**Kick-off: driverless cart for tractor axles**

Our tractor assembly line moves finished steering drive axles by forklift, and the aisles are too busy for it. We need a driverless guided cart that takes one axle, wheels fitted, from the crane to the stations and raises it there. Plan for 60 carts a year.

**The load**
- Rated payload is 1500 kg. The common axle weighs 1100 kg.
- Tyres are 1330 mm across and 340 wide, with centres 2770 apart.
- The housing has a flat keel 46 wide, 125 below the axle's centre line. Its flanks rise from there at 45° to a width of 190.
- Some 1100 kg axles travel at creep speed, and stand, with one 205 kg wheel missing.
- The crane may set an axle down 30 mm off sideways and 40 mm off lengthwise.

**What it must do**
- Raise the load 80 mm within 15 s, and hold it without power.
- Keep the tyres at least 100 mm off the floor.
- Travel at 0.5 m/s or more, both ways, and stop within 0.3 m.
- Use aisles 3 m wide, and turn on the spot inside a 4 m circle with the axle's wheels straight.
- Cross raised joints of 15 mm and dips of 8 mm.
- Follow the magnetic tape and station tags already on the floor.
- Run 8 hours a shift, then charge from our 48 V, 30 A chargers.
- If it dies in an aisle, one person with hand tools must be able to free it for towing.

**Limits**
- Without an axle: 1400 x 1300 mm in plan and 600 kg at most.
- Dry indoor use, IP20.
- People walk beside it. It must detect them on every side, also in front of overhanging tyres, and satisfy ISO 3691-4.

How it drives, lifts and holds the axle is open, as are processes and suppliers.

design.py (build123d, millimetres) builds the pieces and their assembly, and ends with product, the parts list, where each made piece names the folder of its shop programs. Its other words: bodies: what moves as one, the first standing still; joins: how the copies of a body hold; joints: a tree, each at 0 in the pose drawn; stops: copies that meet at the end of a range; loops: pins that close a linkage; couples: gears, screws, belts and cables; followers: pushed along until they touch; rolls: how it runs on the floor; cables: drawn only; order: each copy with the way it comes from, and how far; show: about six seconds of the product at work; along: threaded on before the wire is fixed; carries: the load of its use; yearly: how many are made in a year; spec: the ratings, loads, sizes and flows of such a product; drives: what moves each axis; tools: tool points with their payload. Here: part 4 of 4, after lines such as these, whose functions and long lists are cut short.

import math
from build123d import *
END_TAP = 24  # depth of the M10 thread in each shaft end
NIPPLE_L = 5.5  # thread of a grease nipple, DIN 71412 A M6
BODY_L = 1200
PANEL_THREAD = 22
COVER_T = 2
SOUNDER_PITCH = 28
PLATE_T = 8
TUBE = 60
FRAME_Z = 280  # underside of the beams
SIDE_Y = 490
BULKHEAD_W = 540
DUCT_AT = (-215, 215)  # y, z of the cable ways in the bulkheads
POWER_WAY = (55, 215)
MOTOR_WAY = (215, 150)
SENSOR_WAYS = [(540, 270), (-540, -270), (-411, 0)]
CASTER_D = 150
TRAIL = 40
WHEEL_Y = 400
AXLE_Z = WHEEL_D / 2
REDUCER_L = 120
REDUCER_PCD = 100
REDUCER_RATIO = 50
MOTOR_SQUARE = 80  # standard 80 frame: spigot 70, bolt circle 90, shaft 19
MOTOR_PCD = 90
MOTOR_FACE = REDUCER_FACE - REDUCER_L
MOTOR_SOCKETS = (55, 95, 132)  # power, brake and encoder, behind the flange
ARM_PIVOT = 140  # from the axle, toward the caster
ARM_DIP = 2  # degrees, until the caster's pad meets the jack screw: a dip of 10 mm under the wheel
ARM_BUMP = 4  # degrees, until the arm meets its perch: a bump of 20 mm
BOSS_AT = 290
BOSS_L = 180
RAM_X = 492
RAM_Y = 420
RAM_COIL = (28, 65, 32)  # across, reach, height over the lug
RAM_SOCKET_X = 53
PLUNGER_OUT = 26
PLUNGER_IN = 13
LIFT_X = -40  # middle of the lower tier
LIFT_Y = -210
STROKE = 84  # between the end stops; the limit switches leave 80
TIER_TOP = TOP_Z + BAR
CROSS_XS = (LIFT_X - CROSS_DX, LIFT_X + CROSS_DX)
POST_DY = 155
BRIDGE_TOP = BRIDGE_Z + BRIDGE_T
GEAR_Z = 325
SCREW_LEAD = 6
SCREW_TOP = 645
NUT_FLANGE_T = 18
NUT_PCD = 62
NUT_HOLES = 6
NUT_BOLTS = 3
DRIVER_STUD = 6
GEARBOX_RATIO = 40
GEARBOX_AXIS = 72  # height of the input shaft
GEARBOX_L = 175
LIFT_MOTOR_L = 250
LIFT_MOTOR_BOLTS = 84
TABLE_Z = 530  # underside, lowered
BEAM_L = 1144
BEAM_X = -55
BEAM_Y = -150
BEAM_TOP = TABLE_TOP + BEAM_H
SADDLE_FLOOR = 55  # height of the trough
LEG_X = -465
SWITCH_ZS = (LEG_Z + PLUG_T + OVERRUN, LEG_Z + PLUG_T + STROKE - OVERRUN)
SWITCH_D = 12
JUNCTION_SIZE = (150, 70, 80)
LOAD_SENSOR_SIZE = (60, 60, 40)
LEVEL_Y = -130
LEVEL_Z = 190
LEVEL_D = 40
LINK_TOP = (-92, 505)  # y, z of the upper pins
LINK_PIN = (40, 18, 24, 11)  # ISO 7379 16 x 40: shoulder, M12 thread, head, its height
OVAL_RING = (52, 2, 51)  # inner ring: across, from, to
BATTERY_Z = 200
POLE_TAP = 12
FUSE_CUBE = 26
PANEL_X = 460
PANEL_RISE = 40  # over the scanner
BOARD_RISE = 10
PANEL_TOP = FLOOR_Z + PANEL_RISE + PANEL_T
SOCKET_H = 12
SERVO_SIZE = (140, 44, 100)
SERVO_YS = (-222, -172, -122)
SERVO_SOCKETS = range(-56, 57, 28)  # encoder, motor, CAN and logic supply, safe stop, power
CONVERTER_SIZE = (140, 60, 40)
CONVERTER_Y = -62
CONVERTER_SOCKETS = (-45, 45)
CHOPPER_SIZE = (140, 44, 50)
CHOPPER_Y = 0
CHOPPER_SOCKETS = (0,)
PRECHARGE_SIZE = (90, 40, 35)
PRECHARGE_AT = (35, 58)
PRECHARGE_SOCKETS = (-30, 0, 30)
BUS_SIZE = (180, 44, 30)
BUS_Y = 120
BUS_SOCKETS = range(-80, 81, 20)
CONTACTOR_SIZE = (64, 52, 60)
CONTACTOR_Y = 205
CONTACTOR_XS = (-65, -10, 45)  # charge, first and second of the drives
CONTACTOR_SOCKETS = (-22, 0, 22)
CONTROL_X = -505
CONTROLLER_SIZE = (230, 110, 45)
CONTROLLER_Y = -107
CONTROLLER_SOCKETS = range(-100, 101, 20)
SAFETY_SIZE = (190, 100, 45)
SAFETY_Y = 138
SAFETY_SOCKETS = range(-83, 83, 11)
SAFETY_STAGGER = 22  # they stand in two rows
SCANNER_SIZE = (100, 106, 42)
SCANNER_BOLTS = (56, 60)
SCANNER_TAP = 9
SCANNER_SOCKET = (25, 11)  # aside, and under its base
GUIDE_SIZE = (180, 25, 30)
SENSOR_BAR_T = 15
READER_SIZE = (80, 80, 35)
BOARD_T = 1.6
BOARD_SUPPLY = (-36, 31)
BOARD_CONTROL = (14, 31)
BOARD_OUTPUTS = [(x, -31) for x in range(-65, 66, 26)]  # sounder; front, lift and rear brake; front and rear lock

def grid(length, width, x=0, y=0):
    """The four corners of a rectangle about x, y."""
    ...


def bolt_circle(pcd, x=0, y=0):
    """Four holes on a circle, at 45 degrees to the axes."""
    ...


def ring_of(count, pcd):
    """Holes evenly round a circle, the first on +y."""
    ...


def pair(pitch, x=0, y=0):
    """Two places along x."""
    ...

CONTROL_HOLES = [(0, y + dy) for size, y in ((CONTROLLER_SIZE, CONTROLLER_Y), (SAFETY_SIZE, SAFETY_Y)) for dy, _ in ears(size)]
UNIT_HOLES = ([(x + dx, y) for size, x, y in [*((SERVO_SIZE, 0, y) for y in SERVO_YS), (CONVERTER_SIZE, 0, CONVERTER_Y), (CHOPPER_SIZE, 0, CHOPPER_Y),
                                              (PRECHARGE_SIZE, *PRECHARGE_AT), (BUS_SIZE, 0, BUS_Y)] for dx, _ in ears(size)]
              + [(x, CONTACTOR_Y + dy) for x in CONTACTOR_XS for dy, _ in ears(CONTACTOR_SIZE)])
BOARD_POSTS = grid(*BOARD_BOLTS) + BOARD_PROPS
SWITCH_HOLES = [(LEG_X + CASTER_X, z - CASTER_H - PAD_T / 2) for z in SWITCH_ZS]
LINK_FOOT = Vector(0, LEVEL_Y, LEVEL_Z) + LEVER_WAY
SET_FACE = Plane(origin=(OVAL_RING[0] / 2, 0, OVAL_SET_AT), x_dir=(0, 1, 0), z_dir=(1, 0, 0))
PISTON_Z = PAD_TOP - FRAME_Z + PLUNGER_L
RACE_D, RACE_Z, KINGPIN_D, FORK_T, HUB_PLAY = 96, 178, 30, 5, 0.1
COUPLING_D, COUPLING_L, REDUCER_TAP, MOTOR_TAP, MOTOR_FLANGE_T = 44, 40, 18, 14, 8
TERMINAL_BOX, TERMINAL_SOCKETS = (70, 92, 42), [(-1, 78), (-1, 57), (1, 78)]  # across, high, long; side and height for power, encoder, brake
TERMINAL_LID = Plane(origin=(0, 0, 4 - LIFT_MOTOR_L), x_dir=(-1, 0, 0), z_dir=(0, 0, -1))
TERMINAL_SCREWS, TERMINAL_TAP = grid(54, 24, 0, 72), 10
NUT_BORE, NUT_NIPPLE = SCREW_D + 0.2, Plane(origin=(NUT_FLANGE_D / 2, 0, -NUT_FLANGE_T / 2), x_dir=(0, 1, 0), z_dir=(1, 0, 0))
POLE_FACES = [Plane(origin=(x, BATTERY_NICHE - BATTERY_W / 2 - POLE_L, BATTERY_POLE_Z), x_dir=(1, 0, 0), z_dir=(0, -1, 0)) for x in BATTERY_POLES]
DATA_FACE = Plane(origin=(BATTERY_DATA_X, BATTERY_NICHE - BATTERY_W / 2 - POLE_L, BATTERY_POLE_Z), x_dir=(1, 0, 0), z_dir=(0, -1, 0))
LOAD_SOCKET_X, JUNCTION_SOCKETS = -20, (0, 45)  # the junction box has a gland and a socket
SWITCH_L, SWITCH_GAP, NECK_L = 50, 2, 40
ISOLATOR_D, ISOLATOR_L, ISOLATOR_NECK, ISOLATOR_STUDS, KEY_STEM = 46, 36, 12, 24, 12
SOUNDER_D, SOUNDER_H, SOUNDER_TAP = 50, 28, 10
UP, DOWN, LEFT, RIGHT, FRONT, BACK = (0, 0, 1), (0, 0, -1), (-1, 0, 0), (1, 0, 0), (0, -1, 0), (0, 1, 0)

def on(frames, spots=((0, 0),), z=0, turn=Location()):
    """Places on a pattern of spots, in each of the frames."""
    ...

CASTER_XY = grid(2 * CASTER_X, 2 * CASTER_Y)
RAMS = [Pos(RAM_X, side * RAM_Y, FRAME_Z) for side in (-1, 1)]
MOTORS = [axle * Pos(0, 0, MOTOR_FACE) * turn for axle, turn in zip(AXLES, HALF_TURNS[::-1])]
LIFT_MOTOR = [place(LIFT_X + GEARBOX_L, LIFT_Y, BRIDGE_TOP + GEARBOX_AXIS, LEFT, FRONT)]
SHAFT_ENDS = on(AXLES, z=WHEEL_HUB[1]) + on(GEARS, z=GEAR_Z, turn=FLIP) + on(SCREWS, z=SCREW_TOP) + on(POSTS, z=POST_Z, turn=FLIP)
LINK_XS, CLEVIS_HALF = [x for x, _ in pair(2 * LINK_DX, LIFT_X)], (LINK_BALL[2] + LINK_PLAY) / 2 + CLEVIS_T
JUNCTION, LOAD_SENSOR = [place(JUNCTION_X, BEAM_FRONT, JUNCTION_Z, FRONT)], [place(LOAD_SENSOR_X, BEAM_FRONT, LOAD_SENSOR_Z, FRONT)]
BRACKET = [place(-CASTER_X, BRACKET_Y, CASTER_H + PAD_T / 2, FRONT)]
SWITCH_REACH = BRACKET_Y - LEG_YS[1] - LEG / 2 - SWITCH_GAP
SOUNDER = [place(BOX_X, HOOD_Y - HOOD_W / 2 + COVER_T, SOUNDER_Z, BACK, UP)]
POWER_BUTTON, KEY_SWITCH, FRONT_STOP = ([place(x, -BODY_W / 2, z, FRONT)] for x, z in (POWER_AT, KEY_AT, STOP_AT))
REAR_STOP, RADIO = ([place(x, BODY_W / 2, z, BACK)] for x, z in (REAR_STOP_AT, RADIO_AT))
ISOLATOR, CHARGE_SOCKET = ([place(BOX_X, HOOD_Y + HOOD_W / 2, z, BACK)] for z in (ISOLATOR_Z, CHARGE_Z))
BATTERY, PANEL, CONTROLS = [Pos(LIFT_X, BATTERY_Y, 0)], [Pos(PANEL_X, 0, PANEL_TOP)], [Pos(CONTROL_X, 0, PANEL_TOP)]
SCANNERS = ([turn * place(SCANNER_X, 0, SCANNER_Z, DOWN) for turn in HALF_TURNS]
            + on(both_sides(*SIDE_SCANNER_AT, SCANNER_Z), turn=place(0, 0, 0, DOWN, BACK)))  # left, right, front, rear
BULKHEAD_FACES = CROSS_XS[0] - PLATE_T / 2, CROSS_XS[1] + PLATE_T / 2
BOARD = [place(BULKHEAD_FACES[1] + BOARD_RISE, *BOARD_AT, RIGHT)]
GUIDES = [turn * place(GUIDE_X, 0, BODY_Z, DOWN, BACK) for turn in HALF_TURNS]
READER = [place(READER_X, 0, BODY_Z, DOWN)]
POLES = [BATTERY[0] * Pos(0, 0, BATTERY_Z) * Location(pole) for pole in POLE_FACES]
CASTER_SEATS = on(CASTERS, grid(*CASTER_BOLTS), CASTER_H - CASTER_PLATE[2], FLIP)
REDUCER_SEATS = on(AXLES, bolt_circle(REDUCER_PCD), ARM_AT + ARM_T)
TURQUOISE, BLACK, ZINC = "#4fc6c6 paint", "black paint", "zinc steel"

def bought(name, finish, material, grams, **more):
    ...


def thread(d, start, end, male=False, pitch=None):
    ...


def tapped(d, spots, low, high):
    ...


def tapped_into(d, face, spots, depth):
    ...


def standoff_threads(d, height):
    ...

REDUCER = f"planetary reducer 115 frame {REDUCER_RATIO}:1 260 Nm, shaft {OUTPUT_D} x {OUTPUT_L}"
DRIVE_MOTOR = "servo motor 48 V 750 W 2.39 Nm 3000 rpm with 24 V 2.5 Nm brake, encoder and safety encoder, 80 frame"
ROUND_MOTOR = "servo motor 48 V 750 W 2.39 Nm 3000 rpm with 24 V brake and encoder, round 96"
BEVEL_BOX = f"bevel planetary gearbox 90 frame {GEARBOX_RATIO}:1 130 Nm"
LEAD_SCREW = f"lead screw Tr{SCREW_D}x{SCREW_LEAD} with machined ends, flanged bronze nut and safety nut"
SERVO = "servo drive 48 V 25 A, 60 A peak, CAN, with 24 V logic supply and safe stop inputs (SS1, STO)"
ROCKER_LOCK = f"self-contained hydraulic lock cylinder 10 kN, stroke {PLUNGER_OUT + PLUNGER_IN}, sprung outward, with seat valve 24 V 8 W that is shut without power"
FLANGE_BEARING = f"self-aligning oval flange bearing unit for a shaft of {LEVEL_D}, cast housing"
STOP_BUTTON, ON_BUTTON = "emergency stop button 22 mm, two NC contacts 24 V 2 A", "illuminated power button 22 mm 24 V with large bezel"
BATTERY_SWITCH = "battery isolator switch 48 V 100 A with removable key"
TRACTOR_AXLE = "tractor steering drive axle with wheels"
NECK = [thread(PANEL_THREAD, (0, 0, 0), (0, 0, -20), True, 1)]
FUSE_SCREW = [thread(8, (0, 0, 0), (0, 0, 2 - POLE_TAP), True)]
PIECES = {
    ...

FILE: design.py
    "Pivot bush": bought("self-lubricating flanged bush 25 x 32 x 30, graphite-plugged bronze", "bronze", "bronze", 90),
    "Grease nipple": bought("grease nipple DIN 71412 A M6", ZINC, "steel", 2, threads=[thread(6, (0, 0, 0), (0, 0, -NIPPLE_L), True)]),
    "Rocker lock": bought(ROCKER_LOCK, BLACK, "steel", 1100),
    "Lock plunger": bought(ROCKER_LOCK, "chrome", "steel", 180),
    "Flange bearing": bought(FLANGE_BEARING, "dark grey paint", "cast iron", 1400),
    "Flange bearing ring": bought(FLANGE_BEARING, "steel", "steel", 380, threads=tapped_into(8, SET_FACE, [(0, 0)], (OVAL_RING[0] - LEVEL_D) / 2)),
    "Levelling link": bought("adjustable link with two maintenance-free rod ends M16 and lock nuts, 30 kN", "blackened steel", "steel", 1300),
    "Link pin": bought("shoulder screw ISO 7379 16 x 40, thread M12", "blackened steel", "steel", 110,
                       threads=[thread(12, (0, 0, -LINK_PIN[0]), (0, 0, -LINK_PIN[0] - LINK_PIN[1]), True)]),
    "Reducer case": bought(REDUCER, "dark grey paint", "steel", 6500, threads=tapped(10, bolt_circle(REDUCER_PCD), 0, -REDUCER_TAP)
                           + tapped(5, bolt_circle(MOTOR_PCD), -REDUCER_L, MOTOR_TAP - REDUCER_L)),
    "Reducer output": bought(REDUCER, "steel", "steel", 1170),
    "Reducer input": bought(REDUCER, "steel", "steel", 350),
    "Drive motor": bought(DRIVE_MOTOR, BLACK, "aluminium", 2800),
    "Drive rotor": bought(DRIVE_MOTOR, "steel", "steel", 950),
    "Lead screw": bought(LEAD_SCREW, "steel", "steel", 1850, threads=tapped(10, [(0, 0)], SCREW_TOP - BRIDGE_TOP, SCREW_TOP - BRIDGE_TOP - END_TAP)
                         + tapped(10, [(0, 0)], GEAR_Z + 1 - BRIDGE_TOP, GEAR_Z + 1 - BRIDGE_TOP + END_TAP)),
    "Lead nut": bought(LEAD_SCREW, "bronze", "bronze", 850, threads=tapped(6, ring_of(NUT_HOLES, NUT_PCD), 0, -NUT_FLANGE_T) + tapped_into(6, NUT_NIPPLE, [(0, 0)], 10)),
    "Safety nut": bought(LEAD_SCREW, "bronze", "bronze", 400),
    "Safety nut pin": bought(LEAD_SCREW, "blackened steel", "steel", 10, threads=[thread(6, (0, 0, 0), (0, 0, -DRIVER_STUD), True)]),
    "Gearbox case": bought(BEVEL_BOX, BLACK, "aluminium", 5200, threads=[
        thread(6, (GEARBOX_L, y, GEARBOX_AXIS + z), (GEARBOX_L - MOTOR_TAP - 2, y, GEARBOX_AXIS + z)) for y, z in grid(LIFT_MOTOR_BOLTS, LIFT_MOTOR_BOLTS)]),
    "Gearbox output": bought(BEVEL_BOX, "steel", "steel", 1900, threads=tapped(10, [(0, 0)], GEAR_Z + 1 - BRIDGE_TOP, GEAR_Z + 1 - BRIDGE_TOP + END_TAP)),
    "Gearbox cap": bought(BEVEL_BOX, "aluminium", "aluminium", 120),
    "Gearbox input": bought(BEVEL_BOX, "steel", "steel", 500),
    "Lift motor": bought(ROUND_MOTOR, BLACK, "aluminium", 5000, threads=tapped_into(4, TERMINAL_LID, TERMINAL_SCREWS, TERMINAL_TAP)),
    "Lift motor ring": bought(ROUND_MOTOR, "aluminium", "aluminium", 10),
    "Lift rotor": bought(ROUND_MOTOR, "steel", "steel", 950),
    "Leg plug": bought("ribbed tube insert 30 x 30", "black plastic", "LDPE", 8),
    "Strut plug": bought("ribbed tube insert 50 x 50", "black plastic", "LDPE", 18),
    "Beam plug": bought("ribbed tube insert 60 x 60", "black plastic", "LDPE", 25),
    "Saddle sleeve": bought("headed compression limiter M8 x 10", ZINC, "steel", 6),
    "Bracket spacer": bought("spacer sleeve 6.4 x 12 x 10", ZINC, "steel", 6),
    "Foam strip": bought("self-adhesive foam strip 40 x 6", "black rubber", "foam", 20),
    "Lock washer": bought("wedge-locking washer M10 16.6 x 2", ZINC, "steel", 2),
    "Junction box": bought("sensor junction box 150 x 70 x 80 with gland and M12 socket", "black plastic", "ABS", 350),
    "Load sensor": bought("photoelectric sensor 24 V 1 W, looks up at the load", "black plastic", "ABS", 160),
    "Limit switch": bought("inductive proximity switch M12 24 V, 4 mm range", "nickel", "brass", 30, threads=[thread(SWITCH_D, (0, 0, 0), (0, 0, -35), True, 1)]),
    "Switch nut": bought("lock nut M12x1", "nickel", "brass", 4, threads=[thread(SWITCH_D, (0, 0, 0), (0, 0, 4), pitch=1)]),
    "Battery": bought("lithium iron phosphate battery 48 V 80 Ah with protection board, thermistor, CAN and two handles", "dark grey paint", "steel", 45000,
                      threads=[thread(8, pole.origin, pole.offset(-POLE_TAP).origin) for pole in POLE_FACES]),
    "Plate standoff": bought("hexagon spacer M5 x 40 male-female", "nickel", "brass", 18, threads=standoff_threads(5, PANEL_RISE)),
    "Board standoff": bought("hexagon spacer M3 x 10 male-female", "nickel", "brass", 2, threads=standoff_threads(3, BOARD_RISE)),
    "Servo drive": bought(SERVO, BLACK, "aluminium", 800),
    "Drive lamp": bought(SERVO, "#35e07a plastic", "PC", 0.07),
    "Brake chopper": bought("braking chopper 58 V with resistor 4.7 ohm, 700 W for 5 s", BLACK, "aluminium", 600),
    "Precharge unit": bought("precharge relay with resistor 22 ohm and fuse 5 A, coil 24 V 1 W", "black plastic", "PA6", 150),
    "Converter": bought("fused DC converter 48 V to 24 V 8 A", BLACK, "aluminium", 500),
    "Contactor": bought("DC contactor 48 V 150 A, coil 24 V 4 W, mirror contact", "black plastic", "PA6", 430),
    "Main fuse": bought("battery terminal fuse 60 A 58 V with cap", "#b02a22 plastic", "PA6", 45, threads=FUSE_SCREW),
    "Charge fuse": bought("battery terminal fuse 40 A 58 V with cap", "#b02a22 plastic", "PA6", 45, threads=FUSE_SCREW),
    "Bus block": bought("covered distribution block 160 A with 58 V fuses: 3 x 40 A, 20 A, and 10 A on a rail of its own", "black plastic", "PA6", 480),
    "Vehicle controller": bought("vehicle controller 24 V 12 W with CAN and Ethernet", BLACK, "aluminium", 1100),
    "Safety controller": bought("safety controller 24 V 6 W, two channels, with speed monitor for two safety encoders and a 4 A output of two force-guided relays", "yellow plastic", "PC", 650),
    "Scanner": bought("safety laser scanner 24 V 4 W, protective field 3 m, warning field 10 m, switched field sets", "black plastic", "aluminium", 670, threads=tapped(5, grid(*SCANNER_BOLTS), 0, SCANNER_TAP)),
    "Guide sensor": bought("magnetic tape guide sensor 24 V 1 W", "black plastic", "ABS", 250),
    "Tag reader": bought("RFID tag reader 24 V 2 W", "black plastic", "PBT", 300),
    "Large grommet": bought("push-in cable grommet for a hole of 50", "black rubber", "rubber EPDM", 8),
    "Small grommet": bought("push-in cable grommet for a hole of 20", "black rubber", "rubber EPDM", 2),
    "Power button": bought(ON_BUTTON, "aluminium", "aluminium", 110, threads=NECK, inside="black plastic"),
    "Power button cap": bought(ON_BUTTON, "white plastic", "PC", 6),
    "Key switch": bought("key switch 22 mm 24 V 2 A", "black plastic", "PA6", 50, threads=NECK),
    "Emergency stop": bought(STOP_BUTTON, "chrome", "zinc", 60, threads=NECK),
    "Emergency stop head": bought(STOP_BUTTON, "#d9453c plastic", "PC", 15),
    "Radio": bought("wireless LAN bridge 24 V 2 W, panel puck", "black plastic", "PC", 90, threads=NECK),
    "Isolator": bought(BATTERY_SWITCH, "black plastic", "PA6", 150, threads=[thread(PANEL_THREAD, (0, 0, -COVER_T), (0, 0, ISOLATOR_NECK), True, 1)]),
    "Isolator key": bought(BATTERY_SWITCH, "#d9453c plastic", "PA6", 10),
    "Charge socket": bought("keyed charge socket 58 V 30 A with pilot contacts", "black plastic", "PA6", 70, threads=NECK),
    "Panel nut": bought("panel nut M22x1", "nickel", "brass", 8, threads=[thread(PANEL_THREAD, (0, 0, 0), (0, 0, 5), pitch=1)]),
    "Sounder": bought("warning sounder 24 V 2 W", "black plastic", "ABS", 60, threads=tapped(4, pair(SOUNDER_PITCH), 0, SOUNDER_TAP)),
    "Cargo axle": bought(TRACTOR_AXLE, "#3f8f35 paint", "cast iron", 680000, prop=True),
    "Cargo piston rod": bought(TRACTOR_AXLE, "chrome", "steel", 2000, prop=True),
    "Cargo pipe": bought(TRACTOR_AXLE, "#d9d2b4 paint", "steel", 1000, prop=True),
    "Cargo clamp": bought(TRACTOR_AXLE, "#d9453c paint", "steel", 4000, prop=True),
    "Cargo rim": bought(TRACTOR_AXLE, "#e3c21c paint", "steel", 70000, prop=True),
    "Cargo tyre": bought(TRACTOR_AXLE, "black rubber", "rubber", 135000, prop=True),
}


# Bodies, joins and order of assembly


def each(piece, count, lot=0, after=0):
    """Names of count copies of a piece: the first lot of them, or a later one."""
    return [f"{piece}-{after + lot * count + k + 1}" for k in range(count)]


def nth(number, *pieces):
    return [f"{piece}-{number}" for piece in pieces]


def joined(kind, copies, *others):
    return [[copy, other, kind] for copy in copies for other in others]


def paired(kind, copies, others):
    return [[copy, other, kind] for copy, other in zip(copies, others)]


def put(copies, way=UP, travel=60):
    return {"put": copies, "from": list(way), "travel": travel}


def put_along(copies, *moves):
    return {"put": copies, "path": [list(move) for move in moves]}


def built(name, steps, way, travel):
    """A group that is built on the bench, and then put in."""
    return [{"group": name, "steps": steps}, put([f"@{name}"], way, travel)]


def shaft_ends(*numbers):
    return [copy for n in numbers for copy in nth(n, *SHAFT_END_SET)]


def close_ends(numbers, way, travel=60):
    return [put([f"{piece}-{n}" for n in numbers], way, travel) for piece in SHAFT_END_SET]


SHAFT_END_SET = "End washer", "Lock washer", "End screw"
FLOOR_UNIT_SCREWS = len(UNIT_HOLES + CONTROL_HOLES)
CASTER_WASHERS = len(SHAFT_ENDS + REDUCER_SEATS)  # the lock washers before those of the casters, and before those of the ears
EAR_WASHERS = CASTER_WASHERS + len(CASTER_SEATS)
SIDES = [(0, "front", FRONT, BACK), (1, "rear", BACK, FRONT)]  # lot, name, outward, inward
CARGO_COPIES = nth(1, "Cargo axle", "Cargo piston rod", "Cargo pipe", "Cargo clamp") + each("Cargo rim", 2) + each("Cargo tyre", 2)
SEAT = ["Saddle-1", *each("Cradle pad", 4)]
BODIES, JOINS = {"chassis": ["Bottom plate-1"]}, []
for k, side, *_ in SIDES:
    n = k + 1
    BODIES[f"{side} arm"] = (nth(n, "Swing arm", "Pivot boss", "Rocker pad", "Hub carrier", "Inboard bearing outer ring", "Outboard bearing outer ring", "Shaft seal",
                                 "Reducer case", "Drive motor") + each("Pivot bush", 2, k) + each("Reducer screw", 4, k) + each("Lock washer", 4, k, len(SHAFT_ENDS))
                             + each("Drive motor screw", 4, k) + nth(2 * n, "Caster plate") + each("Caster screw", 4, 2 * k + 1) + each("Lock washer", 4, 2 * k + 1, CASTER_WASHERS))
    BODIES[f"{side} wheel"] = nth(n, "Wheel shaft", "Inboard bearing inner ring", "Outboard bearing inner ring", "Reducer output", "Wheel key", "Wheel hub", "Wheel tread") + shaft_ends(n)
    BODIES[f"{side} lock"] = nth(n, "Lock plunger")
    BODIES[f"{side} rotor"] = nth(n, "Drive rotor", "Reducer input")
    BODIES[f"{side} screw"] = (nth(n, "Lead screw", "Gear spacer", "Gear key", "Lift gear") + nth(n + 2, "Gear spacer") + each("Screw bearing inner ring", 2, k)
                               + shaft_ends(n + 2, n + 5))
    JOINS += (joined("weld", nth(n, "Pivot boss", "Rocker pad"), f"Swing arm-{n}") + joined("press", each("Pivot bush", 2, k), f"Pivot boss-{n}")
              + joined("press", nth(n, "Inboard bearing inner ring", "Outboard bearing inner ring"), f"Wheel shaft-{n}")
              + joined("press", nth(n, "Shaft seal"), f"Hub carrier-{n}")
              + joined("press", nth(n, "Lift seal"), "Gear bridge-1") + joined("press", nth(n + 2, "Lift seal"), f"Bearing cap-{n}")
              + joined("weld", each("Upright", 2, k) + each("Gusset", 2, k) + each("Cross beam", 2) + nth(n, "Hanger post", "Jack lug"), f"Side beam-{n}")
              + joined("weld", nth(n, "Pivot perch"), f"Hanger post-{n}") + joined("weld", each("Gusset", 2, k), f"Caster pad-{n}")
              + joined("weld", each("Cradle horn", 2, k), f"Cradle foot-{n}")
              + joined("weld", nth(n, "Bulkhead", "Fixture pad"), f"Cross beam-{n}") + joined("weld", nth(n, "Bearing bar"), f"Bulkhead-{n}")
              + joined("weld", each("End bar", 2) + each("Bridge bearer", 2) + each("Bush seat", 2, 1 - k) + nth(n, "Keel"), f"Lower bar-{n}")
              + joined("weld", each("End bar", 2, 1) + each("Post pad", 2, 1 - k) + nth(2 - k, "Nut plate"), f"Upper bar-{n}"))
for n in range(1, 5):
    BODIES[f"caster fork {n}"], BODIES[f"caster wheel {n}"] = nth(n, "Caster fork"), nth(n, "Caster wheel")
BODIES["lift pinion"] = ["Gearbox output-1", "Lift gear-3", *shaft_ends(5)]
BODIES["lift rotor"] = nth(1, "Lift rotor", "Gearbox input")
LINK_PIN_SET = "Link pin", "Link washer", "Link nut"
BODIES["levelling shaft"] = (["Levelling shaft-1", *each("Levelling lever", 4)]
                             + [copy for piece in ("Flange bearing ring", "Set screw", *LINK_PIN_SET) for copy in each(piece, 2)])
LINKS = "left link", "right link"
BODIES |= {link: nth(n, "Levelling link") for n, link in enumerate(LINKS, 1)}
BODIES["table"] = (nth(1, "Carrier beam", "End plate", "End buffer", "Leg plate", "Junction box", "Load sensor", "Saddle") + each("End bar", 2, 1)
                   + [copy for piece in ("Upper bar", "Nut plate", "Lead nut", "Beam strut", "Beam cap", "End plate screw", "Rail", "Leg", "Leg plug", "Strut plug",
                                         "Load sensor screw", "Safety nut", "Cradle packer", "Cradle foot", "Saddle sleeve", "Saddle screw") for copy in each(piece, 2)]
                   + [copy for piece in ("Guide post", "Post pad", "Post washer", "Post screw", "Cradle horn", "Cradle pad", "Link lug") for copy in each(piece, 4)]
                   + each("Lead nut screw", 2 * NUT_BOLTS) + each("Safety nut pin", 6) + each("Cradle screw", 8) + each("Grease nipple", 2, after=4) + each("Rail screw", 12) + shaft_ends(8, 9, 10, 11)
                   + nth(3, *LINK_PIN_SET) + nth(4, *LINK_PIN_SET) + each("Unit screw", 2, after=FLOOR_UNIT_SCREWS) + CARGO_COPIES)
# All welds are MIG; those of the shells and covers are made from inside
# Deck pads and foam strip are self-adhesive. The cargo only rests in the saddle and the cradles
JOINS += (joined("weld", each("Skirt", 2) + each("Bulkhead", 2) + each("Upright", 4), "Bottom plate-1")
          + paired("weld", each("Lifting eye", 3), [f"Cross beam-{n}" for n in (2, 2, 1)])
          + joined("weld", each("Bulkhead", 2), "Duct tube-1")
          + joined("weld", ["Rim-1", "Left rim-1", *each("Shell lug", 6)], "Front wall-1") + joined("weld", ["Deck-1", *each("Shell lug", 6, 1)], "Rear wall-1")
          + joined("weld", ["Box cleat-1", "Box sill-1", *each("Hood post", 4)], "Deck-1") + joined("weld", each("Box lug", 2), "Charge box-1")
          + joined("weld", ["Rim patch-1"], "Rim-1")
          + joined("weld", each("Levelling lever", 4), "Levelling shaft-1") + joined("weld", each("Link lug", 4), "Carrier beam-1", "Upper bar-1")
          + joined("weld", ["Bush seat-1", "Bush seat-4", "Tier foot-2"], "End bar-1") + joined("weld", ["Bush seat-2", "Bush seat-3", "Tier foot-1"], "End bar-2")
          + joined("weld", each("Beam strut", 2), "Upper bar-1", "Nut plate-2", "Carrier beam-1")
          + joined("weld", each("End bar", 2, 1) + each("Beam cap", 2), "Carrier beam-1")
          + joined("weld", ["Upper bar-2", *each("Leg", 2)], "Leg plate-1")
          + paired("press", each("Leg plug", 2), each("Leg", 2)) + paired("press", each("Dowel", 2), each("Fixture pad", 2))
          + paired("press", each("Strut plug", 2), each("Beam strut", 2)) + paired("press", each("Beam plug", 4), [f"Side beam-{n}" for n in (2, 1, 1, 2)])
          + joined("press", each("Large grommet", 4), "Bulkhead-2") + joined("press", each("Large grommet", 3, after=4), "Bulkhead-1")
          + joined("press", each("Small grommet", 3), "Bottom plate-1")
          + paired("glue", each("Deck pad", 4), 2 * each("Cross beam", 2)) + joined("glue", ["End buffer-1"], "End plate-1")
          + joined("glue", ["Foam strip-1"], "Battery strap-1") + paired("glue", each("Cradle pad", 4), each("Cradle horn", 4))
          + joined("rests", ["Cargo axle-1"], *SEAT))


def chassis_steps():
    steps = [{"put": ["Bottom plate-1"]}, put(each("Skirt", 2), DOWN), put(each("Bulkhead", 2) + each("Upright", 4)),
             put(["Duct tube-1"], UP, 120), put(each("Bearing bar", 2), UP, 200), put(each("Cross beam", 2)), put(each("Fixture pad", 2) + each("Lifting eye", 3))]
    for k, _, out, _ in SIDES:
        steps += [put(nth(k + 1, "Side beam"), out, 120), put(each("Gusset", 2, k) + nth(k + 1, "Hanger post", "Jack lug"), out, 230),
                  put(nth(k + 1, "Caster pad", "Pivot perch"), out, 300)]
    return steps


def drive_steps(k, side, out, inward):
    n, radial = k + 1, LEFT if k else RIGHT
    arm = [{"put": nth(n, "Swing arm")}, put(nth(n, "Pivot boss", "Rocker pad"), out)]
    shaft = [{"put": nth(n, "Wheel shaft")}, put(nth(n, "Inboard bearing inner ring", "Inboard bearing outer ring"), inward),
             put(nth(n, "Outboard bearing inner ring", "Outboard bearing outer ring"), out, 90)]
    module = [*built(f"{side} arm weldment", arm, UP, 10), put(nth(2 * k + 1, "Pivot bush"), inward), put(nth(2 * k + 2, "Pivot bush"), out),
              put(nth(n, "Hub carrier"), inward, 90), *built(f"{side} shaft", shaft, inward, 140), put(nth(n, "Shaft seal"), out, 90),
              put(nth(n, "Reducer case", "Reducer output", "Reducer input"), inward), put(each("Lock washer", 4, k, len(SHAFT_ENDS)), out, 130),
              put(each("Reducer screw", 4, k), out, 170),
              put(nth(n, "Drive motor", "Drive rotor"), inward), put(each("Drive motor screw", 4, k), inward, 180), put(nth(n, "Wheel key"), radial, 20),
              put(nth(n, "Wheel hub", "Wheel tread"), out, 100), *close_ends([n], out),
              put(nth(n, "Pivot pin"), out, 260), put(nth(2 * k + 1, "Pivot ear"), inward, 280), put(nth(2 * k + 2, "Pivot ear"), out),
              put_along(nth(n, "Keeper plate"), (0, 0, 10), (0, 60 * out[1], 0)), put(each("Keeper screw", 2, k), out)]
    return [*built(f"{side} drive", module, DOWN, 240), put(each("Lock washer", 4, k, EAR_WASHERS), DOWN, 100), put(each("Ear screw", 4, k), DOWN, 200)]


def tier_steps():
    frame = [{"put": each("Lower bar", 2)}, put(each("End bar", 2)), put(each("Bush seat", 4)), put(each("Bridge bearer", 2) + each("Tier foot", 2), DOWN),
             put(each("Keel", 2), DOWN)]
    steps = [*built("lower tier weldment", frame, UP, 10), put(each("Guide bush", 4), UP, 140), put(each("Bush screw", 16)),
             put(each("Grease nipple", 2), FRONT, 100), put(each("Grease nipple", 2, 1), BACK, 100),
             put(["Gear bridge-1"]), put(each("Bridge screw", 4)), put(each("Lift seal", 2), DOWN, 140)]
    steps += [put(nth(n, "Screw bearing inner ring", "Screw bearing outer ring")) for n in range(1, 5)]
    steps += [put(each("Bearing cap", 2)), put(each("Bearing cap screw", 8)), put(each("Lift seal", 2, 1)), put(each("Gear spacer", 2, 1)),
              *(put(nth(k + 1, "Lead screw", "Lead nut", "Safety nut") + each("Safety nut pin", 3, k), UP, 120) for k in (0, 1)),
              put(["Grease nipple-5"], LEFT), put(["Grease nipple-6"], RIGHT),
              put(nth(1, "Gearbox case", "Gearbox cap", "Gearbox output", "Gearbox input"), UP, 340), put(each("Gearbox screw", 4), UP, 160),
              put(nth(1, "Lift motor", "Lift motor ring", "Lift rotor"), RIGHT, 260), put(each("Lift motor screw", 4), RIGHT, 290), put(each("Terminal screw", 4), RIGHT),
              put(each("Gear spacer", 2), DOWN, 140), put(each("Gear key", 2), BACK, 15),
              *(put_along(nth(k + 1, "Lift gear"), (0, 0, -37), (0, 10 * inward[1], 0), (0, 0, -100)) for k, _, _, inward in SIDES), put(["Lift gear-3"], DOWN, 130),
              put(each("Guide post", 4), UP, 460), *close_ends((3, 4, 5, 8, 9, 10, 11), DOWN, 170), put(["Gear guard-1"], DOWN, 200),
              *(put_along(each("Guard screw", 2, k), (20 * side, 0, 0), (0, 0, -200)) for k, side in enumerate((-1, 1))),
              *(put(copies, inward) for k, _, _, inward in SIDES for copies in (nth(k + 1, "Gear cover"), each("Gear cover screw", 2, k)))]
    return steps


ENDS = [(1, LEFT, RIGHT), (2, RIGHT, LEFT)]  # number, outward, inward


def pin_links(after):
    """The pins of both links, with their washers and nuts: the lower pair, or after two the upper."""
    return [put(nth(after + n, piece), way, travel) for n, out, inward in ENDS for piece, way, travel in zip(LINK_PIN_SET, (out, inward, inward), (65, 30, 30))]


def levelling_steps():
    """The shaft goes down between the cross beams behind the fixture pads, and then forward to its place."""
    shaft = [{"put": ["Levelling shaft-1"]}, *(put(each("Levelling lever", 2, n - 1), out, 130) for n, out, _ in ENDS)]
    unit = [*built("levelling shaft weldment", shaft, UP, 10), put(each("Levelling link", 2), BACK), *pin_links(0),
            *(put(nth(n, "Flange bearing", "Flange bearing ring"), out) for n, out, _ in ENDS)]
    return [{"group": "levelling unit", "steps": unit}, put_along(["@levelling unit"], (0, 100, 0), (0, 0, 280)),
            *(put_along(each("Flange bearing screw", 2, n - 1), (45 * inward[0], 0, 0), (0, 100, 0), (0, 0, 280)) for n, _, inward in ENDS), put(each("Set screw", 2), UP, 160)]


def table_steps():
    frame = [{"put": each("Upper bar", 2)}, put(each("End bar", 2, 1)), put(each("Beam strut", 2)), put(each("Nut plate", 2) + ["Leg plate-1"], DOWN), put(each("Leg", 2), DOWN),
             put(["Carrier beam-1"]), put(each("Link lug", 4), DOWN, 110), put(each("Post pad", 4)), put(["Beam cap-1"], LEFT), put(["Beam cap-2"], RIGHT)]
    return [*built("table weldment", frame, UP, 10), put(each("Leg plug", 2), DOWN), put_along(each("Strut plug", 2), (0, -30, 0), (0, 0, -80)),
            put(each("Rail", 2)), put(each("Rail screw", 12)), put(["Saddle-1"]), put(each("Saddle sleeve", 2), UP, 80), put(each("Saddle screw", 2), UP, 90),
            put(["End plate-1"], RIGHT), put(each("End plate screw", 2), RIGHT), put(["End buffer-1"], RIGHT), put(nth(1, "Junction box", "Load sensor"), UP, 160),
            put(each("Unit screw", 2, after=FLOOR_UNIT_SCREWS) + each("Load sensor screw", 2), FRONT, 50)]

def electrics_steps():
    power = [{"put": ["Electrical plate-1"]}, *(put(nth(n, "Servo drive", "Drive lamp"), UP, 130) for n in (1, 2, 3)),
             put(each("Contactor", 3) + nth(1, "Converter", "Brake chopper", "Precharge unit", "Bus block"), UP, 130), put(each("Unit screw", len(UNIT_HOLES)), UP, 130)]
    control = [{"put": ["Control plate-1"]}, put(nth(1, "Vehicle controller", "Safety controller")), put(each("Unit screw", len(CONTROL_HOLES), after=len(UNIT_HOLES)), UP, 80)]
    scanners = [[{"put": nth(k + 1, "Scanner bracket")}, put(nth(k + 1, "Scanner"), DOWN), put(each("Scanner screw", 4, k))] for k in range(4)]
    return [*(step for k, steps in enumerate(scanners, 1) for step in built(f"scanner {k}", steps, DOWN, 110)), put(each("Scanner screw", 16, 1), DOWN, 70),
            put(each("Plate standoff", 8), UP, 290), *built("power panel", power, UP, 290),
            {"group": "control panel", "steps": control}, put_along(["@control panel"], (0, 0, 5), (-180, 0, 0)), put(each("Plate screw", 8), UP, 290)]


def shell_steps():
    front = [{"put": ["Front wall-1"]}, put(each("Shell lug", 6), DOWN), put(["Rim-1", "Left rim-1"]), put(["Rim patch-1"])]
    rear = [{"put": ["Rear wall-1"]}, put(each("Shell lug", 6, 1), DOWN), put(["Deck-1"]), put(["Box cleat-1", "Box sill-1", *each("Hood post", 4)])]
    front = [*built("front shell weldment", front, UP, 10), put(nth(1, "Power button", "Power button cap"), FRONT), put(["Key switch-1"], FRONT),
             put(nth(1, "Emergency stop", "Emergency stop head"), FRONT), put(each("Panel nut", 3), BACK)]
    rear = [*built("rear shell weldment", rear, UP, 10), put(nth(2, "Emergency stop", "Emergency stop head"), BACK), put(["Radio-1"], BACK),
            put(each("Panel nut", 2, after=3), FRONT)]
    box = [*built("charge box weldment", [{"put": ["Charge box-1"]}, put(each("Box lug", 2), LEFT)], UP, 10), put_along(["Isolator-1"], (0, -20, 0), (0, 0, -130)),
           put(["Panel nut-6", "Charge socket-1"], BACK), put(["Isolator key-1"], BACK), put_along(["Panel nut-7"], (0, -50, 0), (0, 0, -130)),
           put(["Sounder-1"], DOWN, 120), put(each("Sounder screw", 2), FRONT)]
    return [*built("rear shell", rear, BACK, 620), *built("front shell", front, FRONT, 640), put(each("Shell screw", 12), DOWN, 80),
            put(["Battery-1"], UP, 480), put_along(nth(1, "Main fuse", "Charge fuse"), (0, -15, 0), (0, 0, 360)),
            *built("padded strap", [{"put": ["Battery strap-1"]}, put(["Foam strip-1"], DOWN, 90)], UP, 340), put(each("Strap screw", 2), UP, 340),
            *built("charge box", box, UP, 340), put(each("Cover screw", 3, after=4), RIGHT, 100), put(["Box side-1"], UP, 340), put(["Battery hood-1"], UP, 340),
            put(each("Cover screw", 4), UP, 260), put(each("Cover screw", 2, after=7), LEFT, 100)]


ORDER = [
    *built("chassis", chassis_steps(), UP, 10), put(each("Beam plug", 2), LEFT, 110), put(each("Beam plug", 2, 1), RIGHT, 110),
    put(each("Jack screw", 2), UP, 130), put(each("Jack nut", 2), DOWN, 250), put(each("Jack jam nut", 2), DOWN, 250),
    *(step for side in SIDES for step in drive_steps(*side)), *(put(nth(n, "Rocker lock", "Lock plunger"), UP, 130) for n in (1, 2)), put(each("Rocker lock screw", 8), UP, 90),
    *(put(nth(n, "Caster plate", "Caster fork", "Caster wheel"), DOWN, 200) for n in range(1, 5)),
    put(each("Lock washer", 16, after=CASTER_WASHERS), DOWN, 200), put(each("Caster screw", 16), DOWN, 220),
    put(each("Sensor bar", 2) + ["Tag reader-1"], DOWN, 80), put(each("Guide sensor", 2), DOWN), put(each("Guide sensor screw", 4) + each("Reader screw", 4), DOWN, 90),
    put(each("Large grommet", 4), RIGHT, 300), put(each("Large grommet", 3, after=4), LEFT, 220), put(each("Small grommet", 3), UP, 290),
    put(each("Board standoff", len(BOARD_POSTS)), RIGHT, 300), put(["Brake board-1"], RIGHT, 300), put(each("Board screw", len(BOARD_POSTS)), RIGHT, 300),
    *built("switch unit", [{"put": ["Switch bracket-1"]}, put(each("Limit switch", 2), BACK), put(each("Switch nut", 2), BACK), put(each("Switch nut", 2, 1), FRONT)], UP, 160),
    put(each("Bracket spacer", 2), DOWN, 60), put(each("Bracket screw", 2), BACK, 30),
    *electrics_steps(), *levelling_steps(), put(["Battery tray-1"], UP, 170), put(each("Tray screw", 4)), put(each("Deck pad", 4) + each("Dowel", 2)),
    *built("lower tier", tier_steps(), UP, 200), put(each("Foot screw", 4), UP, 330),
    *built("table", table_steps(), UP, 450), put(each("Post washer", 4), UP, 100), put(each("Post screw", 4), UP, 120), put(each("Lead nut screw", 2 * NUT_BOLTS), UP, 180),
    *close_ends((6, 7), UP), *pin_links(2), put(each("Cradle packer", 2)),
    *(step for k in (0, 1) for step in built(f"cradle {k + 1}", [{"put": nth(k + 1, "Cradle foot")}, put(each("Cradle horn", 2, k))], UP, 60)),
    put(each("Cradle screw", 8), UP, 100), put(each("Cradle pad", 4)),
    *shell_steps(), put(CARGO_COPIES, UP, 600),
]


# Joints


def hinge(name, base, at, axis, **more):
    return {"name": name, "type": "hinge", "on": base, "moves": name, "at": list(at), "axis": list(axis), **more}


JOINTS, COUPLES, STOPS, DRIVES, FOLLOWERS = [], [], [], [], []
for k, side, out, _ in SIDES:
    n, s = k + 1, out[1]
    JOINTS += [hinge(f"{side} arm", "chassis", (ARM_PIVOT, s * (BOSS_AT + BOSS_L / 2), AXLE_Z), FRONT, range=[-ARM_BUMP, ARM_DIP]),
               hinge(f"{side} wheel", f"{side} arm", (0, s * WHEEL_Y, AXLE_Z), BACK), hinge(f"{side} rotor", f"{side} arm", (0, s * MOTOR_FACE, AXLE_Z), BACK),
               hinge(f"{side} screw", "chassis", (LIFT_X, LIFT_Y + s * POST_DY, BRIDGE_TOP), UP),
               {"name": f"{side} lock", "type": "slide", "on": "chassis", "moves": f"{side} lock", "at": [RAM_X, s * RAM_Y, FRAME_Z + PISTON_Z], "axis": list(UP),
                "range": [-PLUNGER_OUT, PLUNGER_IN]}]
    FOLLOWERS += [{"joint": f"{side} lock", "between": nth(n, "Lock plunger", "Rocker pad"), "toward": -1}]
    COUPLES += [{"follows": f"{side} rotor", "drive": f"{side} wheel", "ratio": REDUCER_RATIO, "between": nth(n, "Reducer input", "Reducer output"), "unit": True},
                {"follows": f"{side} screw", "drive": "lift", "ratio": -360 / SCREW_LEAD, "between": nth(n, "Lead screw", "Lead nut"), "unit": True}]
    STOPS += [{"joint": f"{side} arm", "at": ARM_DIP, "between": nth(n, "Rocker pad", "Jack screw")},
              {"joint": f"{side} arm", "at": -ARM_BUMP, "between": nth(n, "Swing arm", "Pivot perch")},
              *({"joint": f"{side} lock", "at": end, "between": nth(n, "Lock plunger", "Rocker lock")} for end in (-PLUNGER_OUT, PLUNGER_IN))]
    # 2.39 Nm x 50 x 0.9; the peak is the reducer's rating
    DRIVES += [{"joint": f"{side} wheel", "by": nth(n, "Drive motor", "Drive rotor"), "rated": 105, "peak": 260, "speed": 360, "brake": True}]
for n, ((x, y), base) in enumerate(zip(CASTER_XY, ("chassis", "front arm", "chassis", "rear arm")), 1):
    JOINTS += [hinge(f"caster fork {n}", base, (x, y, RACE_Z), UP), hinge(f"caster wheel {n}", f"caster fork {n}", (x - TRAIL, y, CASTER_D / 2), BACK)]
JOINTS += [{"name": "lift", "type": "slide", "on": "chassis", "moves": "table", "at": [LIFT_X, LIFT_Y, TABLE_Z], "axis": list(UP), "range": [0, STROKE]},
           hinge("lift pinion", "chassis", (LIFT_X, LIFT_Y, BRIDGE_TOP), UP), hinge("lift rotor", "chassis", (LIFT_X + GEARBOX_L, LIFT_Y, BRIDGE_TOP + GEARBOX_AXIS), RIGHT)]
JOINTS += [hinge("levelling shaft", "chassis", (LIFT_X, LEVEL_Y, LEVEL_Z), RIGHT),
           *(hinge(link, "levelling shaft", (x, LINK_FOOT.Y, LINK_FOOT.Z), RIGHT) for link, x in zip(LINKS, LINK_XS))]
LOOPS = [{"between": [link, "table"], "at": [x, *LINK_TOP], "axis": list(RIGHT)} for link, x in zip(LINKS, LINK_XS)]
COUPLES += [{"follows": "lift pinion", "drive": "front screw", "ratio": -1, "between": ["Lift gear-3", "Lift gear-1"]},
            {"follows": "lift rotor", "drive": "lift pinion", "ratio": GEARBOX_RATIO, "between": nth(1, "Gearbox input", "Gearbox output"), "unit": True}]
STOPS += [{"joint": "lift", "at": 0, "between": ["Guide post-1", "Guide bush-1"]}, {"joint": "lift", "at": STROKE, "between": ["End washer-8", "Guide bush-1"]}]
# 2.39 Nm x 40 x 0.85, through one spur stage of 0.97, on greased screws of 6 mm lead that are 34% efficient (dry, 21%: 17 kN); the peak is the drive's current limit
# The screws lock themselves. The open lift moves slowly, with the sounder on
DRIVES += [{"joint": "lift", "by": nth(1, "Lift motor", "Lift rotor"), "rated": 28000, "peak": 35000, "speed": 7.5, "brake": True}]



HEAVY, SUPPLY, CHARGE, ENCODER, SIGNAL, LIGHT = 10, 9, 6, 6, 5, 4  # outside diameters
BEND = 3.5  # radius, in diameters


def run(d, *corners, body="chassis"):
    """A cable's points along straight legs, with each corner rounded."""
    corners = [Vector(c) for c in corners]
    ways = [(b - a).normalized() for a, b in zip(corners, corners[1:])]
    points = [(corners[0], ways[0])]
    for corner, a, b in zip(corners[1:], ways, ways[1:]):
        lead = BEND * d * math.tan(math.radians(a.get_angle(b)) / 2)
        points += [(corner - a * lead, a), (corner + b * lead, b)]
    return [[body, [round(v, 1) for v in at], [round(v, 3) for v in way]] for at, way in [*points, (corners[-1], ways[-1])]]


def cable(d, *corners, start=(), finish="black rubber"):
    """A cable that is tied to the chassis; start holds its points on a moving body, which a free loop joins to the rest."""
    return {"d": d, "finish": finish, "through": [*start, *run(d, *corners)]}


def at(point, x=None, y=None, z=None):
    """A point with some of its coordinates changed."""
    return tuple(old if new is None else new for old, new in zip(point, (x, y, z)))


def arch(d, start, end, z, **more):
    """A link between two sockets that face up."""
    return cable(d, start, at(start, z=z), at(end, z=z), end, **more)


def panel_sockets(size, sockets, y, x=0):
    return [(PANEL_X + x + dx, y, PANEL_TOP + size[2] + SOCKET_H) for dx in sockets]


def spot(frames, x=0, y=0, z=0, k=0):
    """A point of a placed piece."""
    return tuple((frames[k] * Pos(x, y, z)).position)


def to_board(terminal, x, z):
    """The last corners of a cable that comes along at z to a plug of the brake board."""
    plug = spot(BOARD, *terminal, BOARD_T)
    return [at(plug, x, z=z), at(plug, x), plug]


def to_controller(socket, z, x=None):
    """The last corners of a cable that comes along at z, in the lane at x, to a controller."""
    return [*([at(socket, x, z=z)] if x else []), at(socket, z=z), socket]


def through_duct(lane, d, socket, height, *far):
    """From a controller along one of ten lanes in the duct tube, and up to a height in the power bay, where the far corners take it on."""
    dy, dz = ring_of(10, 32)[lane]
    y, z = DUCT_AT[0] + dy, DUCT_AT[1] + dz
    left, right = BULKHEAD_FACES[0] - 28 + dy / 3, BULKHEAD_FACES[1] + 34 - dz / 3
    return cable(d, *to_controller(socket, z, left if socket[1] > 0 else None)[::-1], (left, y, z), (right, y, z), (right, y, height), *far)


def to_power_bay(lane, d, socket, height, far_socket):
    return through_duct(lane, d, socket, height, *to_controller(far_socket, height))


def from_wall(fitting, z, socket, k=0):
    """From a fitting in the front or rear wall, in a slack bight that lets the shell come out far enough to unplug it, and round the bulkhead to a controller."""
    neck = spot(fitting, z=-NECK_L)
    side = math.copysign(1, neck[1])
    inside, x, end, lane = side * (SIDE_Y - 18 - 8 * k), CROSS_XS[0] + 22, side * (BULKHEAD_W / 2 + 18), CROSS_XS[0] - 48
    return cable(SIGNAL, neck, at(neck, y=inside), (-200, inside, z - 80), (x + 40, inside, z), (x, inside, z), (x, end, z), (lane, end, z), *to_controller(socket, z, lane))


def from_drive_motor(k, d, plug, x, offset, *rest):
    """From a plug of a travel motor in a free loop to the chassis, and through the bulkhead."""
    socket, side = at(spot(MOTORS, z=-MOTOR_SOCKETS[plug], k=k), MOTOR_SQUARE / 2 + SOCKET_H), 2 * k - 1
    y, z = side * (MOTOR_WAY[0] + offset[0]), MOTOR_WAY[1] + offset[1]
    return cable(d, (x, y - side * (BEND * d + 2), z), (x, y, z), (rest[0][0], y, z), *(at(p, y=y) if p[1] is None else p for p in rest),
                 start=[[f"{SIDES[k][1]} arm", [round(v, 1) for v in socket], list(RIGHT)]])


def to_safety(k, offset, x, socket):
    """The last corners of a cable that comes from x through the front or rear motor way of the left bulkhead, and along that to the safety controller."""
    y, z, lane = (2 * k - 1) * (MOTOR_WAY[0] + offset), MOTOR_WAY[1] + offset * (2 * k - 1), BULKHEAD_FACES[0] - 25 - 8 * k
    along = [(lane, socket[1], z)] if abs(socket[1] - y) > 2 * BEND * ENCODER else []  # to a near socket it rises aslant
    return [(x, y, z), (lane, y, z), *along, *to_controller(socket, SAFETY_LANE_Z, lane)]


def from_safety_encoder(k, socket):
    """From the left plug of a travel motor in a free loop to the chassis."""
    plug, (first, *rest) = at(spot(MOTORS, z=-MOTOR_SOCKETS[2], k=k), -MOTOR_SQUARE / 2 - SOCKET_H), to_safety(k, -8, -135, socket)
    return cable(ENCODER, at(first, y=first[1] - (2 * k - 1) * (BEND * ENCODER + 2)), first, *rest, start=[[f"{SIDES[k][1]} arm", [round(v, 1) for v in plug], list(LEFT)]])


def from_side_scanner(k, socket):
    plug = SCANNER_PLUGS[2 + k]
    way = to_safety(k, 8, plug[0], socket)
    return cable(SIGNAL, plug, at(plug, y=way[0][1]), *way)


def from_lock(k, z):
    """From a lock's valve, over its rocker and into the power bay."""
    plug = spot(RAMS, RAM_SOCKET_X, 0, RAM_COIL[2] - RAM_COIL[0] / 2 - SOCKET_H, k)
    return cable(LIGHT, plug, at(plug, z=z), at(plug, y=math.copysign(RAM_Y - 60, plug[1]), z=z), *to_board(BOARD_OUTPUTS[4 + k], 374, z))


SERVOS = dict(zip(("front", "lift", "rear"), (panel_sockets(SERVO_SIZE, SERVO_SOCKETS, y) for y in SERVO_YS)))
CONVERTER_IN, CONVERTER_OUT = panel_sockets(CONVERTER_SIZE, CONVERTER_SOCKETS, CONVERTER_Y)
CHOPPER, = panel_sockets(CHOPPER_SIZE, CHOPPER_SOCKETS, CHOPPER_Y)
PRECHARGE = panel_sockets(PRECHARGE_SIZE, PRECHARGE_SOCKETS, *PRECHARGE_AT[::-1])  # in, coil, out
CHARGER, FIRST, SECOND = ([(PANEL_X + x, CONTACTOR_Y - dy, PANEL_TOP + CONTACTOR_SIZE[2] + SOCKET_H) for dy in CONTACTOR_SOCKETS] for x in CONTACTOR_XS)  # in, coil, out
BUS = panel_sockets(BUS_SIZE, BUS_SOCKETS, BUS_Y)  # battery minus, standing plus, converter, charge minus, chopper, three drives, switched plus
VEHICLE = [(CONTROL_X, CONTROLLER_Y + dy, PANEL_TOP + CONTROLLER_SIZE[2] + SOCKET_H) for dy in CONTROLLER_SOCKETS]
SAFETY = dict(zip(("vehicle", "first", "second", "precharge", "board", "safe stop", "front stop", "front encoder", "key", "front scanner", "rear stop", "left scanner",
                   "right scanner", "rear encoder", "charger", "rear scanner"),
                  ((CONTROL_X - SAFETY_STAGGER * (-1) ** k, SAFETY_Y + dy, PANEL_TOP + SAFETY_SIZE[2] + SOCKET_H) for k, dy in enumerate(SAFETY_SOCKETS))))
SAFETY_LANE_Z = 210
POLE_ENDS = [*(spot(POLES, z=z, k=k) for k, z in enumerate((FUSE_CUBE, 0, FUSE_CUBE))), spot(on(BATTERY, z=BATTERY_Z), *DATA_FACE.origin)]
ISOLATOR_IN, ISOLATOR_OUT = (spot(ISOLATOR, x, 0, -COVER_T - ISOLATOR_L - SOCKET_H) for x, _ in pair(ISOLATOR_STUDS))
CHARGE_MINUS, CHARGE_PLUS, CHARGE_PILOT = (spot(CHARGE_SOCKET, x, y, -NECK_L) for x, y in ((-5, 0), (5, 0), (0, -7)))
SCANNER_PLUGS = [spot(SCANNERS, -SCANNER_SIZE[0] / 2 - SOCKET_H, *SCANNER_SOCKET, k) for k in range(4)]
LIFT_PLUGS = [spot(LIFT_MOTOR, side * (TERMINAL_BOX[0] / 2 + SOCKET_H), z, TERMINAL_BOX[2] / 2 - LIFT_MOTOR_L) for side, z in TERMINAL_SOCKETS]
GUIDE_PLUGS = [spot(GUIDES, GUIDE_SIZE[0] / 2 + SOCKET_H, 0, SENSOR_BAR_T + GUIDE_SIZE[2] / 2, k) for k in (0, 1)]
READER_PLUG, SOUNDER_END = spot(READER, -READER_SIZE[0] / 2 - SOCKET_H, 0, READER_SIZE[2] / 2), spot(SOUNDER, z=SOUNDER_H)
GLAND, JUNCTION_PLUG = (spot(JUNCTION, x, -JUNCTION_SIZE[1] / 2 - SOCKET_H, JUNCTION_SIZE[2] / 2) for x in JUNCTION_SOCKETS)
LOAD_PLUG = spot(LOAD_SENSOR, LOAD_SOCKET_X, -LOAD_SENSOR_SIZE[1] / 2 - SOCKET_H, LOAD_SENSOR_SIZE[2] / 2)
DUCT_FRONT, DUCT_TOP = DUCT_AT[0] - (TUBE + ENCODER + 1) / 2, DUCT_AT[1] + (TUBE + ENCODER + 1) / 2  # where the table's cable is tied to the duct tube
RED = "#b02a22 plastic"


def from_battery(pole, dy, dz, x):
    """Down from a pole of the battery, and through the bulkhead as far as x."""
    y, z = POWER_WAY[0] + dy, POWER_WAY[1] + dz
    end = POLE_ENDS[pole]
    return [end, at(end, y=y), at(end, y=y, z=z), (x, y, z)]


def from_box(end, y, z):
    """From a fitting in the charge box as far as y, and down through the deck's hatch."""
    return [end, at(end, y=y), at(end, y=y, z=z)]


def from_lift_motor(d, plug, dy, drop, *rest):
    """Out of the terminal box by dy, down round the motor, and hanging at drop into the power bay."""
    side = at(LIFT_PLUGS[plug], y=LIFT_PLUGS[plug][1] + dy)
    return cable(d, LIFT_PLUGS[plug], side, at(side, z=TIER_TOP + 30), (*drop, TIER_TOP - 15), (*drop, rest[0][2]), *rest)


def from_guide(k):
    """From a guide sensor under the floor to its grommet."""
    plug, way = GUIDE_PLUGS[k], SENSOR_WAYS[1 - k]
    return [plug, at(plug, y=1.5 * plug[1]), (*way, plug[2])]


# Rails
#   48 V battery rail: 80 Ah battery, 60 A fuse on its pole, isolator; 25 mm2 cores, 40 A in travel. It feeds the first contactor and, by a 10 A fuse in the bus block, the converter (2 x 1.5 mm2).
#   48 V drive rail: two contactors in series to the bus block. The safety controller has an output for each of their coils, and a third for the precharge relay that bridges the second.
#     It closes the first, then the relay, which fills the drives in 0.5 s with 2.4 A at most. Only when the drives report 95% of the battery's voltage does it close the second, and open the relay.
#     A 40 A fuse and 2 x 6 mm2 to each servo drive, 20 A rated and 60 A peak; a 20 A fuse to the chopper, which takes what the battery refuses. The lift and the travel motors never run together.
#   24 V rail: the converter gives 8 A, of which 5.5 A are used at most: controllers, scanners, sensors and radio 2 A, the drives' logic 0.6 A, coils 0.6 A, brakes, lock valves and sounder 2.3 A.
#   24 V brake rail: from the brake board through the safety controller's two relays in series and back, 2.2 A; a 1 A fuse for each brake and each valve.
#   Charging: 58 V 30 A from the socket in the charge box, by the charge contactor to a 40 A fuse on the battery's charge pole; minus to the bus block; 6 mm2 each.
#     The charger's plug feeds that contactor's coil, so the socket is dead without it, and closes a pilot loop by which the safety controller bars travel.
# Drivers and inputs
#   Front, rear and lift motor: a servo drive each, with a 4 x 4 mm2 motor cable and an encoder cable. Drives and battery are on the vehicle controller's CAN line, which carries the logic's 24 V too.
#     The safety controller's two-channel stop line runs from drive to drive. Each travel motor's safety encoder has a cable of its own to that controller, which so knows speed and direction.
#   Three brakes (24 V 0.5 A), two lock valves (24 V 0.33 A) and the sounder: a low-side switch each on the brake board, worked by the safety controller, which reads them back.
#     Without power the brakes are on and the rockers locked. The locks open in travel, so a one-wheeled axle travels with its wheel at the left.
#   Four scanners, both stop buttons (two channels each) and the key switch: safety controller.
#     Warning field, 1.5 m beyond the protective one: the cart slows to 0.3 m/s.
#     Protective field: the drives ramp down at 1.4 m/s2 and switch their torque off at standstill; only then do the brakes close. The contactors stay closed.
#     A stop button, or a ramp that the safety encoders show too slow: the same ramp for 0.5 s at most, and then contactors and brake rail open.
#     Fields follow the safe speed and direction. At 0.63 m/s: 2 m ahead of the wall and 0.9 m to each side, for 1.1 m of overhanging tyre, 0.1 m of response, 0.15 m of braking and a margin.
#     Turning, at 0.3 m/s of the tyres: a circle of 2.3 m radius. Docking, under 0.1 m/s: to 0.1 m beyond body and tyres, with the station's outline left out.
#     Lifting: to 1.5 m beyond the body, again without the station's outline; the lift stops while anyone is in this field.
#   Power button, radio, guide sensors, tag reader and the lift's limit switches: vehicle controller. The load sensor reaches it by the table's junction box and a hanging loop.
CABLES = [
    cable(HEAVY, *from_battery(0, -9, -7, 360), (360, 285, 208), *from_box(ISOLATOR_IN, 285, 208)[::-1], finish=RED),
    cable(HEAVY, *from_box(ISOLATOR_OUT, 285, 250), *to_controller(FIRST[0], 250), finish=RED),
    arch(HEAVY, at(FIRST[0], FIRST[0][0] - 8), BUS[1], 236, finish=RED),
    arch(HEAVY, FIRST[2], SECOND[0], 235, finish=RED),
    arch(HEAVY, SECOND[2], BUS[8], 235, finish=RED),
    cable(HEAVY, *from_battery(1, 9, -7, 345), *to_controller(BUS[0], 208)),
    arch(LIGHT, at(SECOND[0], SECOND[0][0] + 9), PRECHARGE[0], 246, finish=RED),
    arch(LIGHT, PRECHARGE[2], at(BUS[8], y=BUS_Y - 9), 190, finish=RED),
    cable(CHARGE, *from_battery(2, 0, 11, CHARGER[2][0]), *to_controller(CHARGER[2], 226), finish=RED),
    cable(CHARGE, *from_box(CHARGE_PLUS, 340, 270), *to_controller(CHARGER[0], 270), finish=RED),
    cable(CHARGE, *from_box(CHARGE_MINUS, 330, 262), *to_controller(BUS[3], 262)),
    cable(SIGNAL, *from_box(CHARGE_PILOT, 348, 280), *to_controller(at(CHARGER[1], CHARGER[1][0] + 6), 280)),
    cable(SIGNAL, *from_battery(3, 12, 9, 352), (352, 67, 262), *to_controller(at(SERVOS["rear"][2], y=SERVO_YS[2] + 6), 262)),
    arch(ENCODER, BUS[2], CONVERTER_IN, 215),
    arch(SUPPLY, BUS[4], CHOPPER, 222),
    *(arch(SUPPLY, BUS[7 - k], servo[4], 296 - 12 * k) for k, servo in enumerate(SERVOS.values())),
    *(arch(LIGHT, at(SERVOS[a][n], y=SERVOS[a][n][1] + 6), at(SERVOS[b][n], y=SERVOS[b][n][1] - 6), 254) for a, b in (("front", "lift"), ("lift", "rear")) for n in (2, 3)),
    *(line for k, side, *_ in SIDES for line in (
        from_drive_motor(k, HEAVY, 0, 105, (0, -9), (368 - 7 * k, None, 300 + 12 * k), *to_controller(SERVOS[side][1], 300 + 12 * k)),
        from_drive_motor(k, LIGHT, 1, 120, (11, 8), (352, None, 190 + 56 * k), *to_board(BOARD_OUTPUTS[1 + 2 * k], 366, 190 + 56 * k)),
        from_drive_motor(k, ENCODER, 2, 135, (-11, 8), (358, None, 266), *to_controller(SERVOS[side][0], 266)),
        from_safety_encoder(k, SAFETY[f"{side} encoder"]), from_side_scanner(k, SAFETY[f"{side} scanner"]), from_lock(k, 271))),
    from_lift_motor(HEAVY, 0, 41, (364, -160), *to_controller(SERVOS["lift"][1], 290)),
    from_lift_motor(ENCODER, 1, 24, (362, -172), *to_controller(SERVOS["lift"][0], 260)),
    from_lift_motor(LIGHT, 2, -16, (358, -182), *to_board(BOARD_OUTPUTS[2], 358, 200)),
    cable(LIGHT, *from_box(SOUNDER_END, 140, 325), *to_board(BOARD_OUTPUTS[0], 350, 325)),
    cable(SIGNAL, at(CONVERTER_OUT, y=CONVERTER_Y - 6), at(CONVERTER_OUT, y=CONVERTER_Y - 6, z=250), *to_board(BOARD_SUPPLY, 350, 250)),
    to_power_bay(3, SIGNAL, VEHICLE[0], 258, at(SERVOS["front"][2], y=SERVO_YS[0] - 6)),
    to_power_bay(4, SIGNAL, VEHICLE[1], 276, at(CONVERTER_OUT, y=CONVERTER_Y + 6)),
    through_duct(5, SIGNAL, VEHICLE[2], 330, (*SENSOR_WAYS[0], 330), *from_guide(1)[::-1]),
    to_power_bay(1, LIGHT, SAFETY["first"], 320, FIRST[1]),
    to_power_bay(0, LIGHT, SAFETY["second"], 336, SECOND[1]),
    to_power_bay(8, LIGHT, SAFETY["precharge"], 306, PRECHARGE[1]),
    to_power_bay(9, LIGHT, SAFETY["charger"], 284, CHARGER[1]),
    to_power_bay(2, SIGNAL, SAFETY["safe stop"], 278, at(SERVOS["front"][3], y=SERVO_YS[0] - 6)),
    through_duct(7, ENCODER, SAFETY["board"], 270, *to_board(BOARD_CONTROL, 350, 270)),
    through_duct(6, SIGNAL, SAFETY["right scanner"], 254, at(SCANNER_PLUGS[1], 343, z=254), at(SCANNER_PLUGS[1], 343), SCANNER_PLUGS[1]),
    cable(SIGNAL, SCANNER_PLUGS[0], at(SCANNER_PLUGS[0], -402), at(SCANNER_PLUGS[0], -402, z=236), *to_controller(SAFETY["left scanner"], 236, -402)),
    cable(SIGNAL, *from_guide(0), (*SENSOR_WAYS[1], 205), *to_controller(VEHICLE[3], 205)),
    cable(SIGNAL, READER_PLUG, (*SENSOR_WAYS[2], READER_PLUG[2]), (*SENSOR_WAYS[2], 236), *to_controller(VEHICLE[9], 236)),
    *(cable(LIGHT, spot(BRACKET, *hole, SWITCH_REACH - SWITCH_L), *to_controller(socket, z, LEG_X)) for hole, z, socket in zip(SWITCH_HOLES, SWITCH_ZS, VEHICLE[4:])),
    from_wall(POWER_BUTTON, 240, VEHICLE[6]), from_wall(FRONT_STOP, 248, SAFETY["front stop"], 1), from_wall(KEY_SWITCH, 260, SAFETY["key"]),
    from_wall(REAR_STOP, 240, SAFETY["rear stop"]), from_wall(RADIO, 254, VEHICLE[8], 1),
    arch(SIGNAL, VEHICLE[10], SAFETY["vehicle"], 205),
    cable(ENCODER, (-140, DUCT_FRONT, 200), (-140, DUCT_FRONT, 280), (-200, DUCT_AT[0], DUCT_TOP), (-300, DUCT_AT[0], DUCT_TOP), (-365, -280, 268), (CROSS_XS[0] - 48, -280, 268),
          *to_controller(VEHICLE[7], 268, CROSS_XS[0] - 48), start=run(ENCODER, GLAND, at(GLAND, z=170), body="table")),
    {"d": LIGHT, "finish": "black rubber", "through": run(LIGHT, LOAD_PLUG, at(LOAD_PLUG, z=460), at(JUNCTION_PLUG, z=460), JUNCTION_PLUG, body="table")},
]

PAYLOAD_KG = 1500
PAYLOAD_N = round(PAYLOAD_KG * 9.81, -2)

product = {
    "name": "Guided cart for tractor axles",
    "yearly": 60,
    "pieces": PIECES,
    "bodies": BODIES,
    "joins": JOINS,
    "joints": JOINTS,
    "loops": LOOPS,
    "couples": COUPLES,
    "followers": FOLLOWERS,
    "stops": STOPS,
    "drives": DRIVES,
    "tools": [{"on": "Carrier beam-1", "at": [LIFT_X, BEAM_Y, BEAM_TOP + SADDLE_FLOOR], "payload_kg": PAYLOAD_KG}],
    "rolls": {"along": list(RIGHT), "wheels": [[f"{side} wheel", f"Wheel tread-{k + 1}"] for k, side, *_ in SIDES] + [[f"caster wheel {n}", f"Caster wheel-{n}"] for n in range(1, 5)]},
    "carries": [{"on": SEAT, "newtons": PAYLOAD_N}],
    "cables": CABLES,
    "order": ORDER,
    "show": [{"move": {"roll": 600}, "seconds": 2}, {"move": {"lift": STROKE}, "seconds": 1.5}, {"move": {"lift": 0}, "seconds": 1.5}, {"move": {"roll": 1200}, "seconds": 2}],
    "spec": {"grams": 480000, "size": [BODY_L / 2 - BEAM_X + BEAM_L / 2 + PLATE_T, None, None], "volts": 48, "ip": 20, "run_hours": 8,
             "work": [{"drive": "lift", "by": "motor", "out": "lift", "travel": STROKE, "newtons": PAYLOAD_N, "rated": DRIVES[-1]["rated"]}]},
}
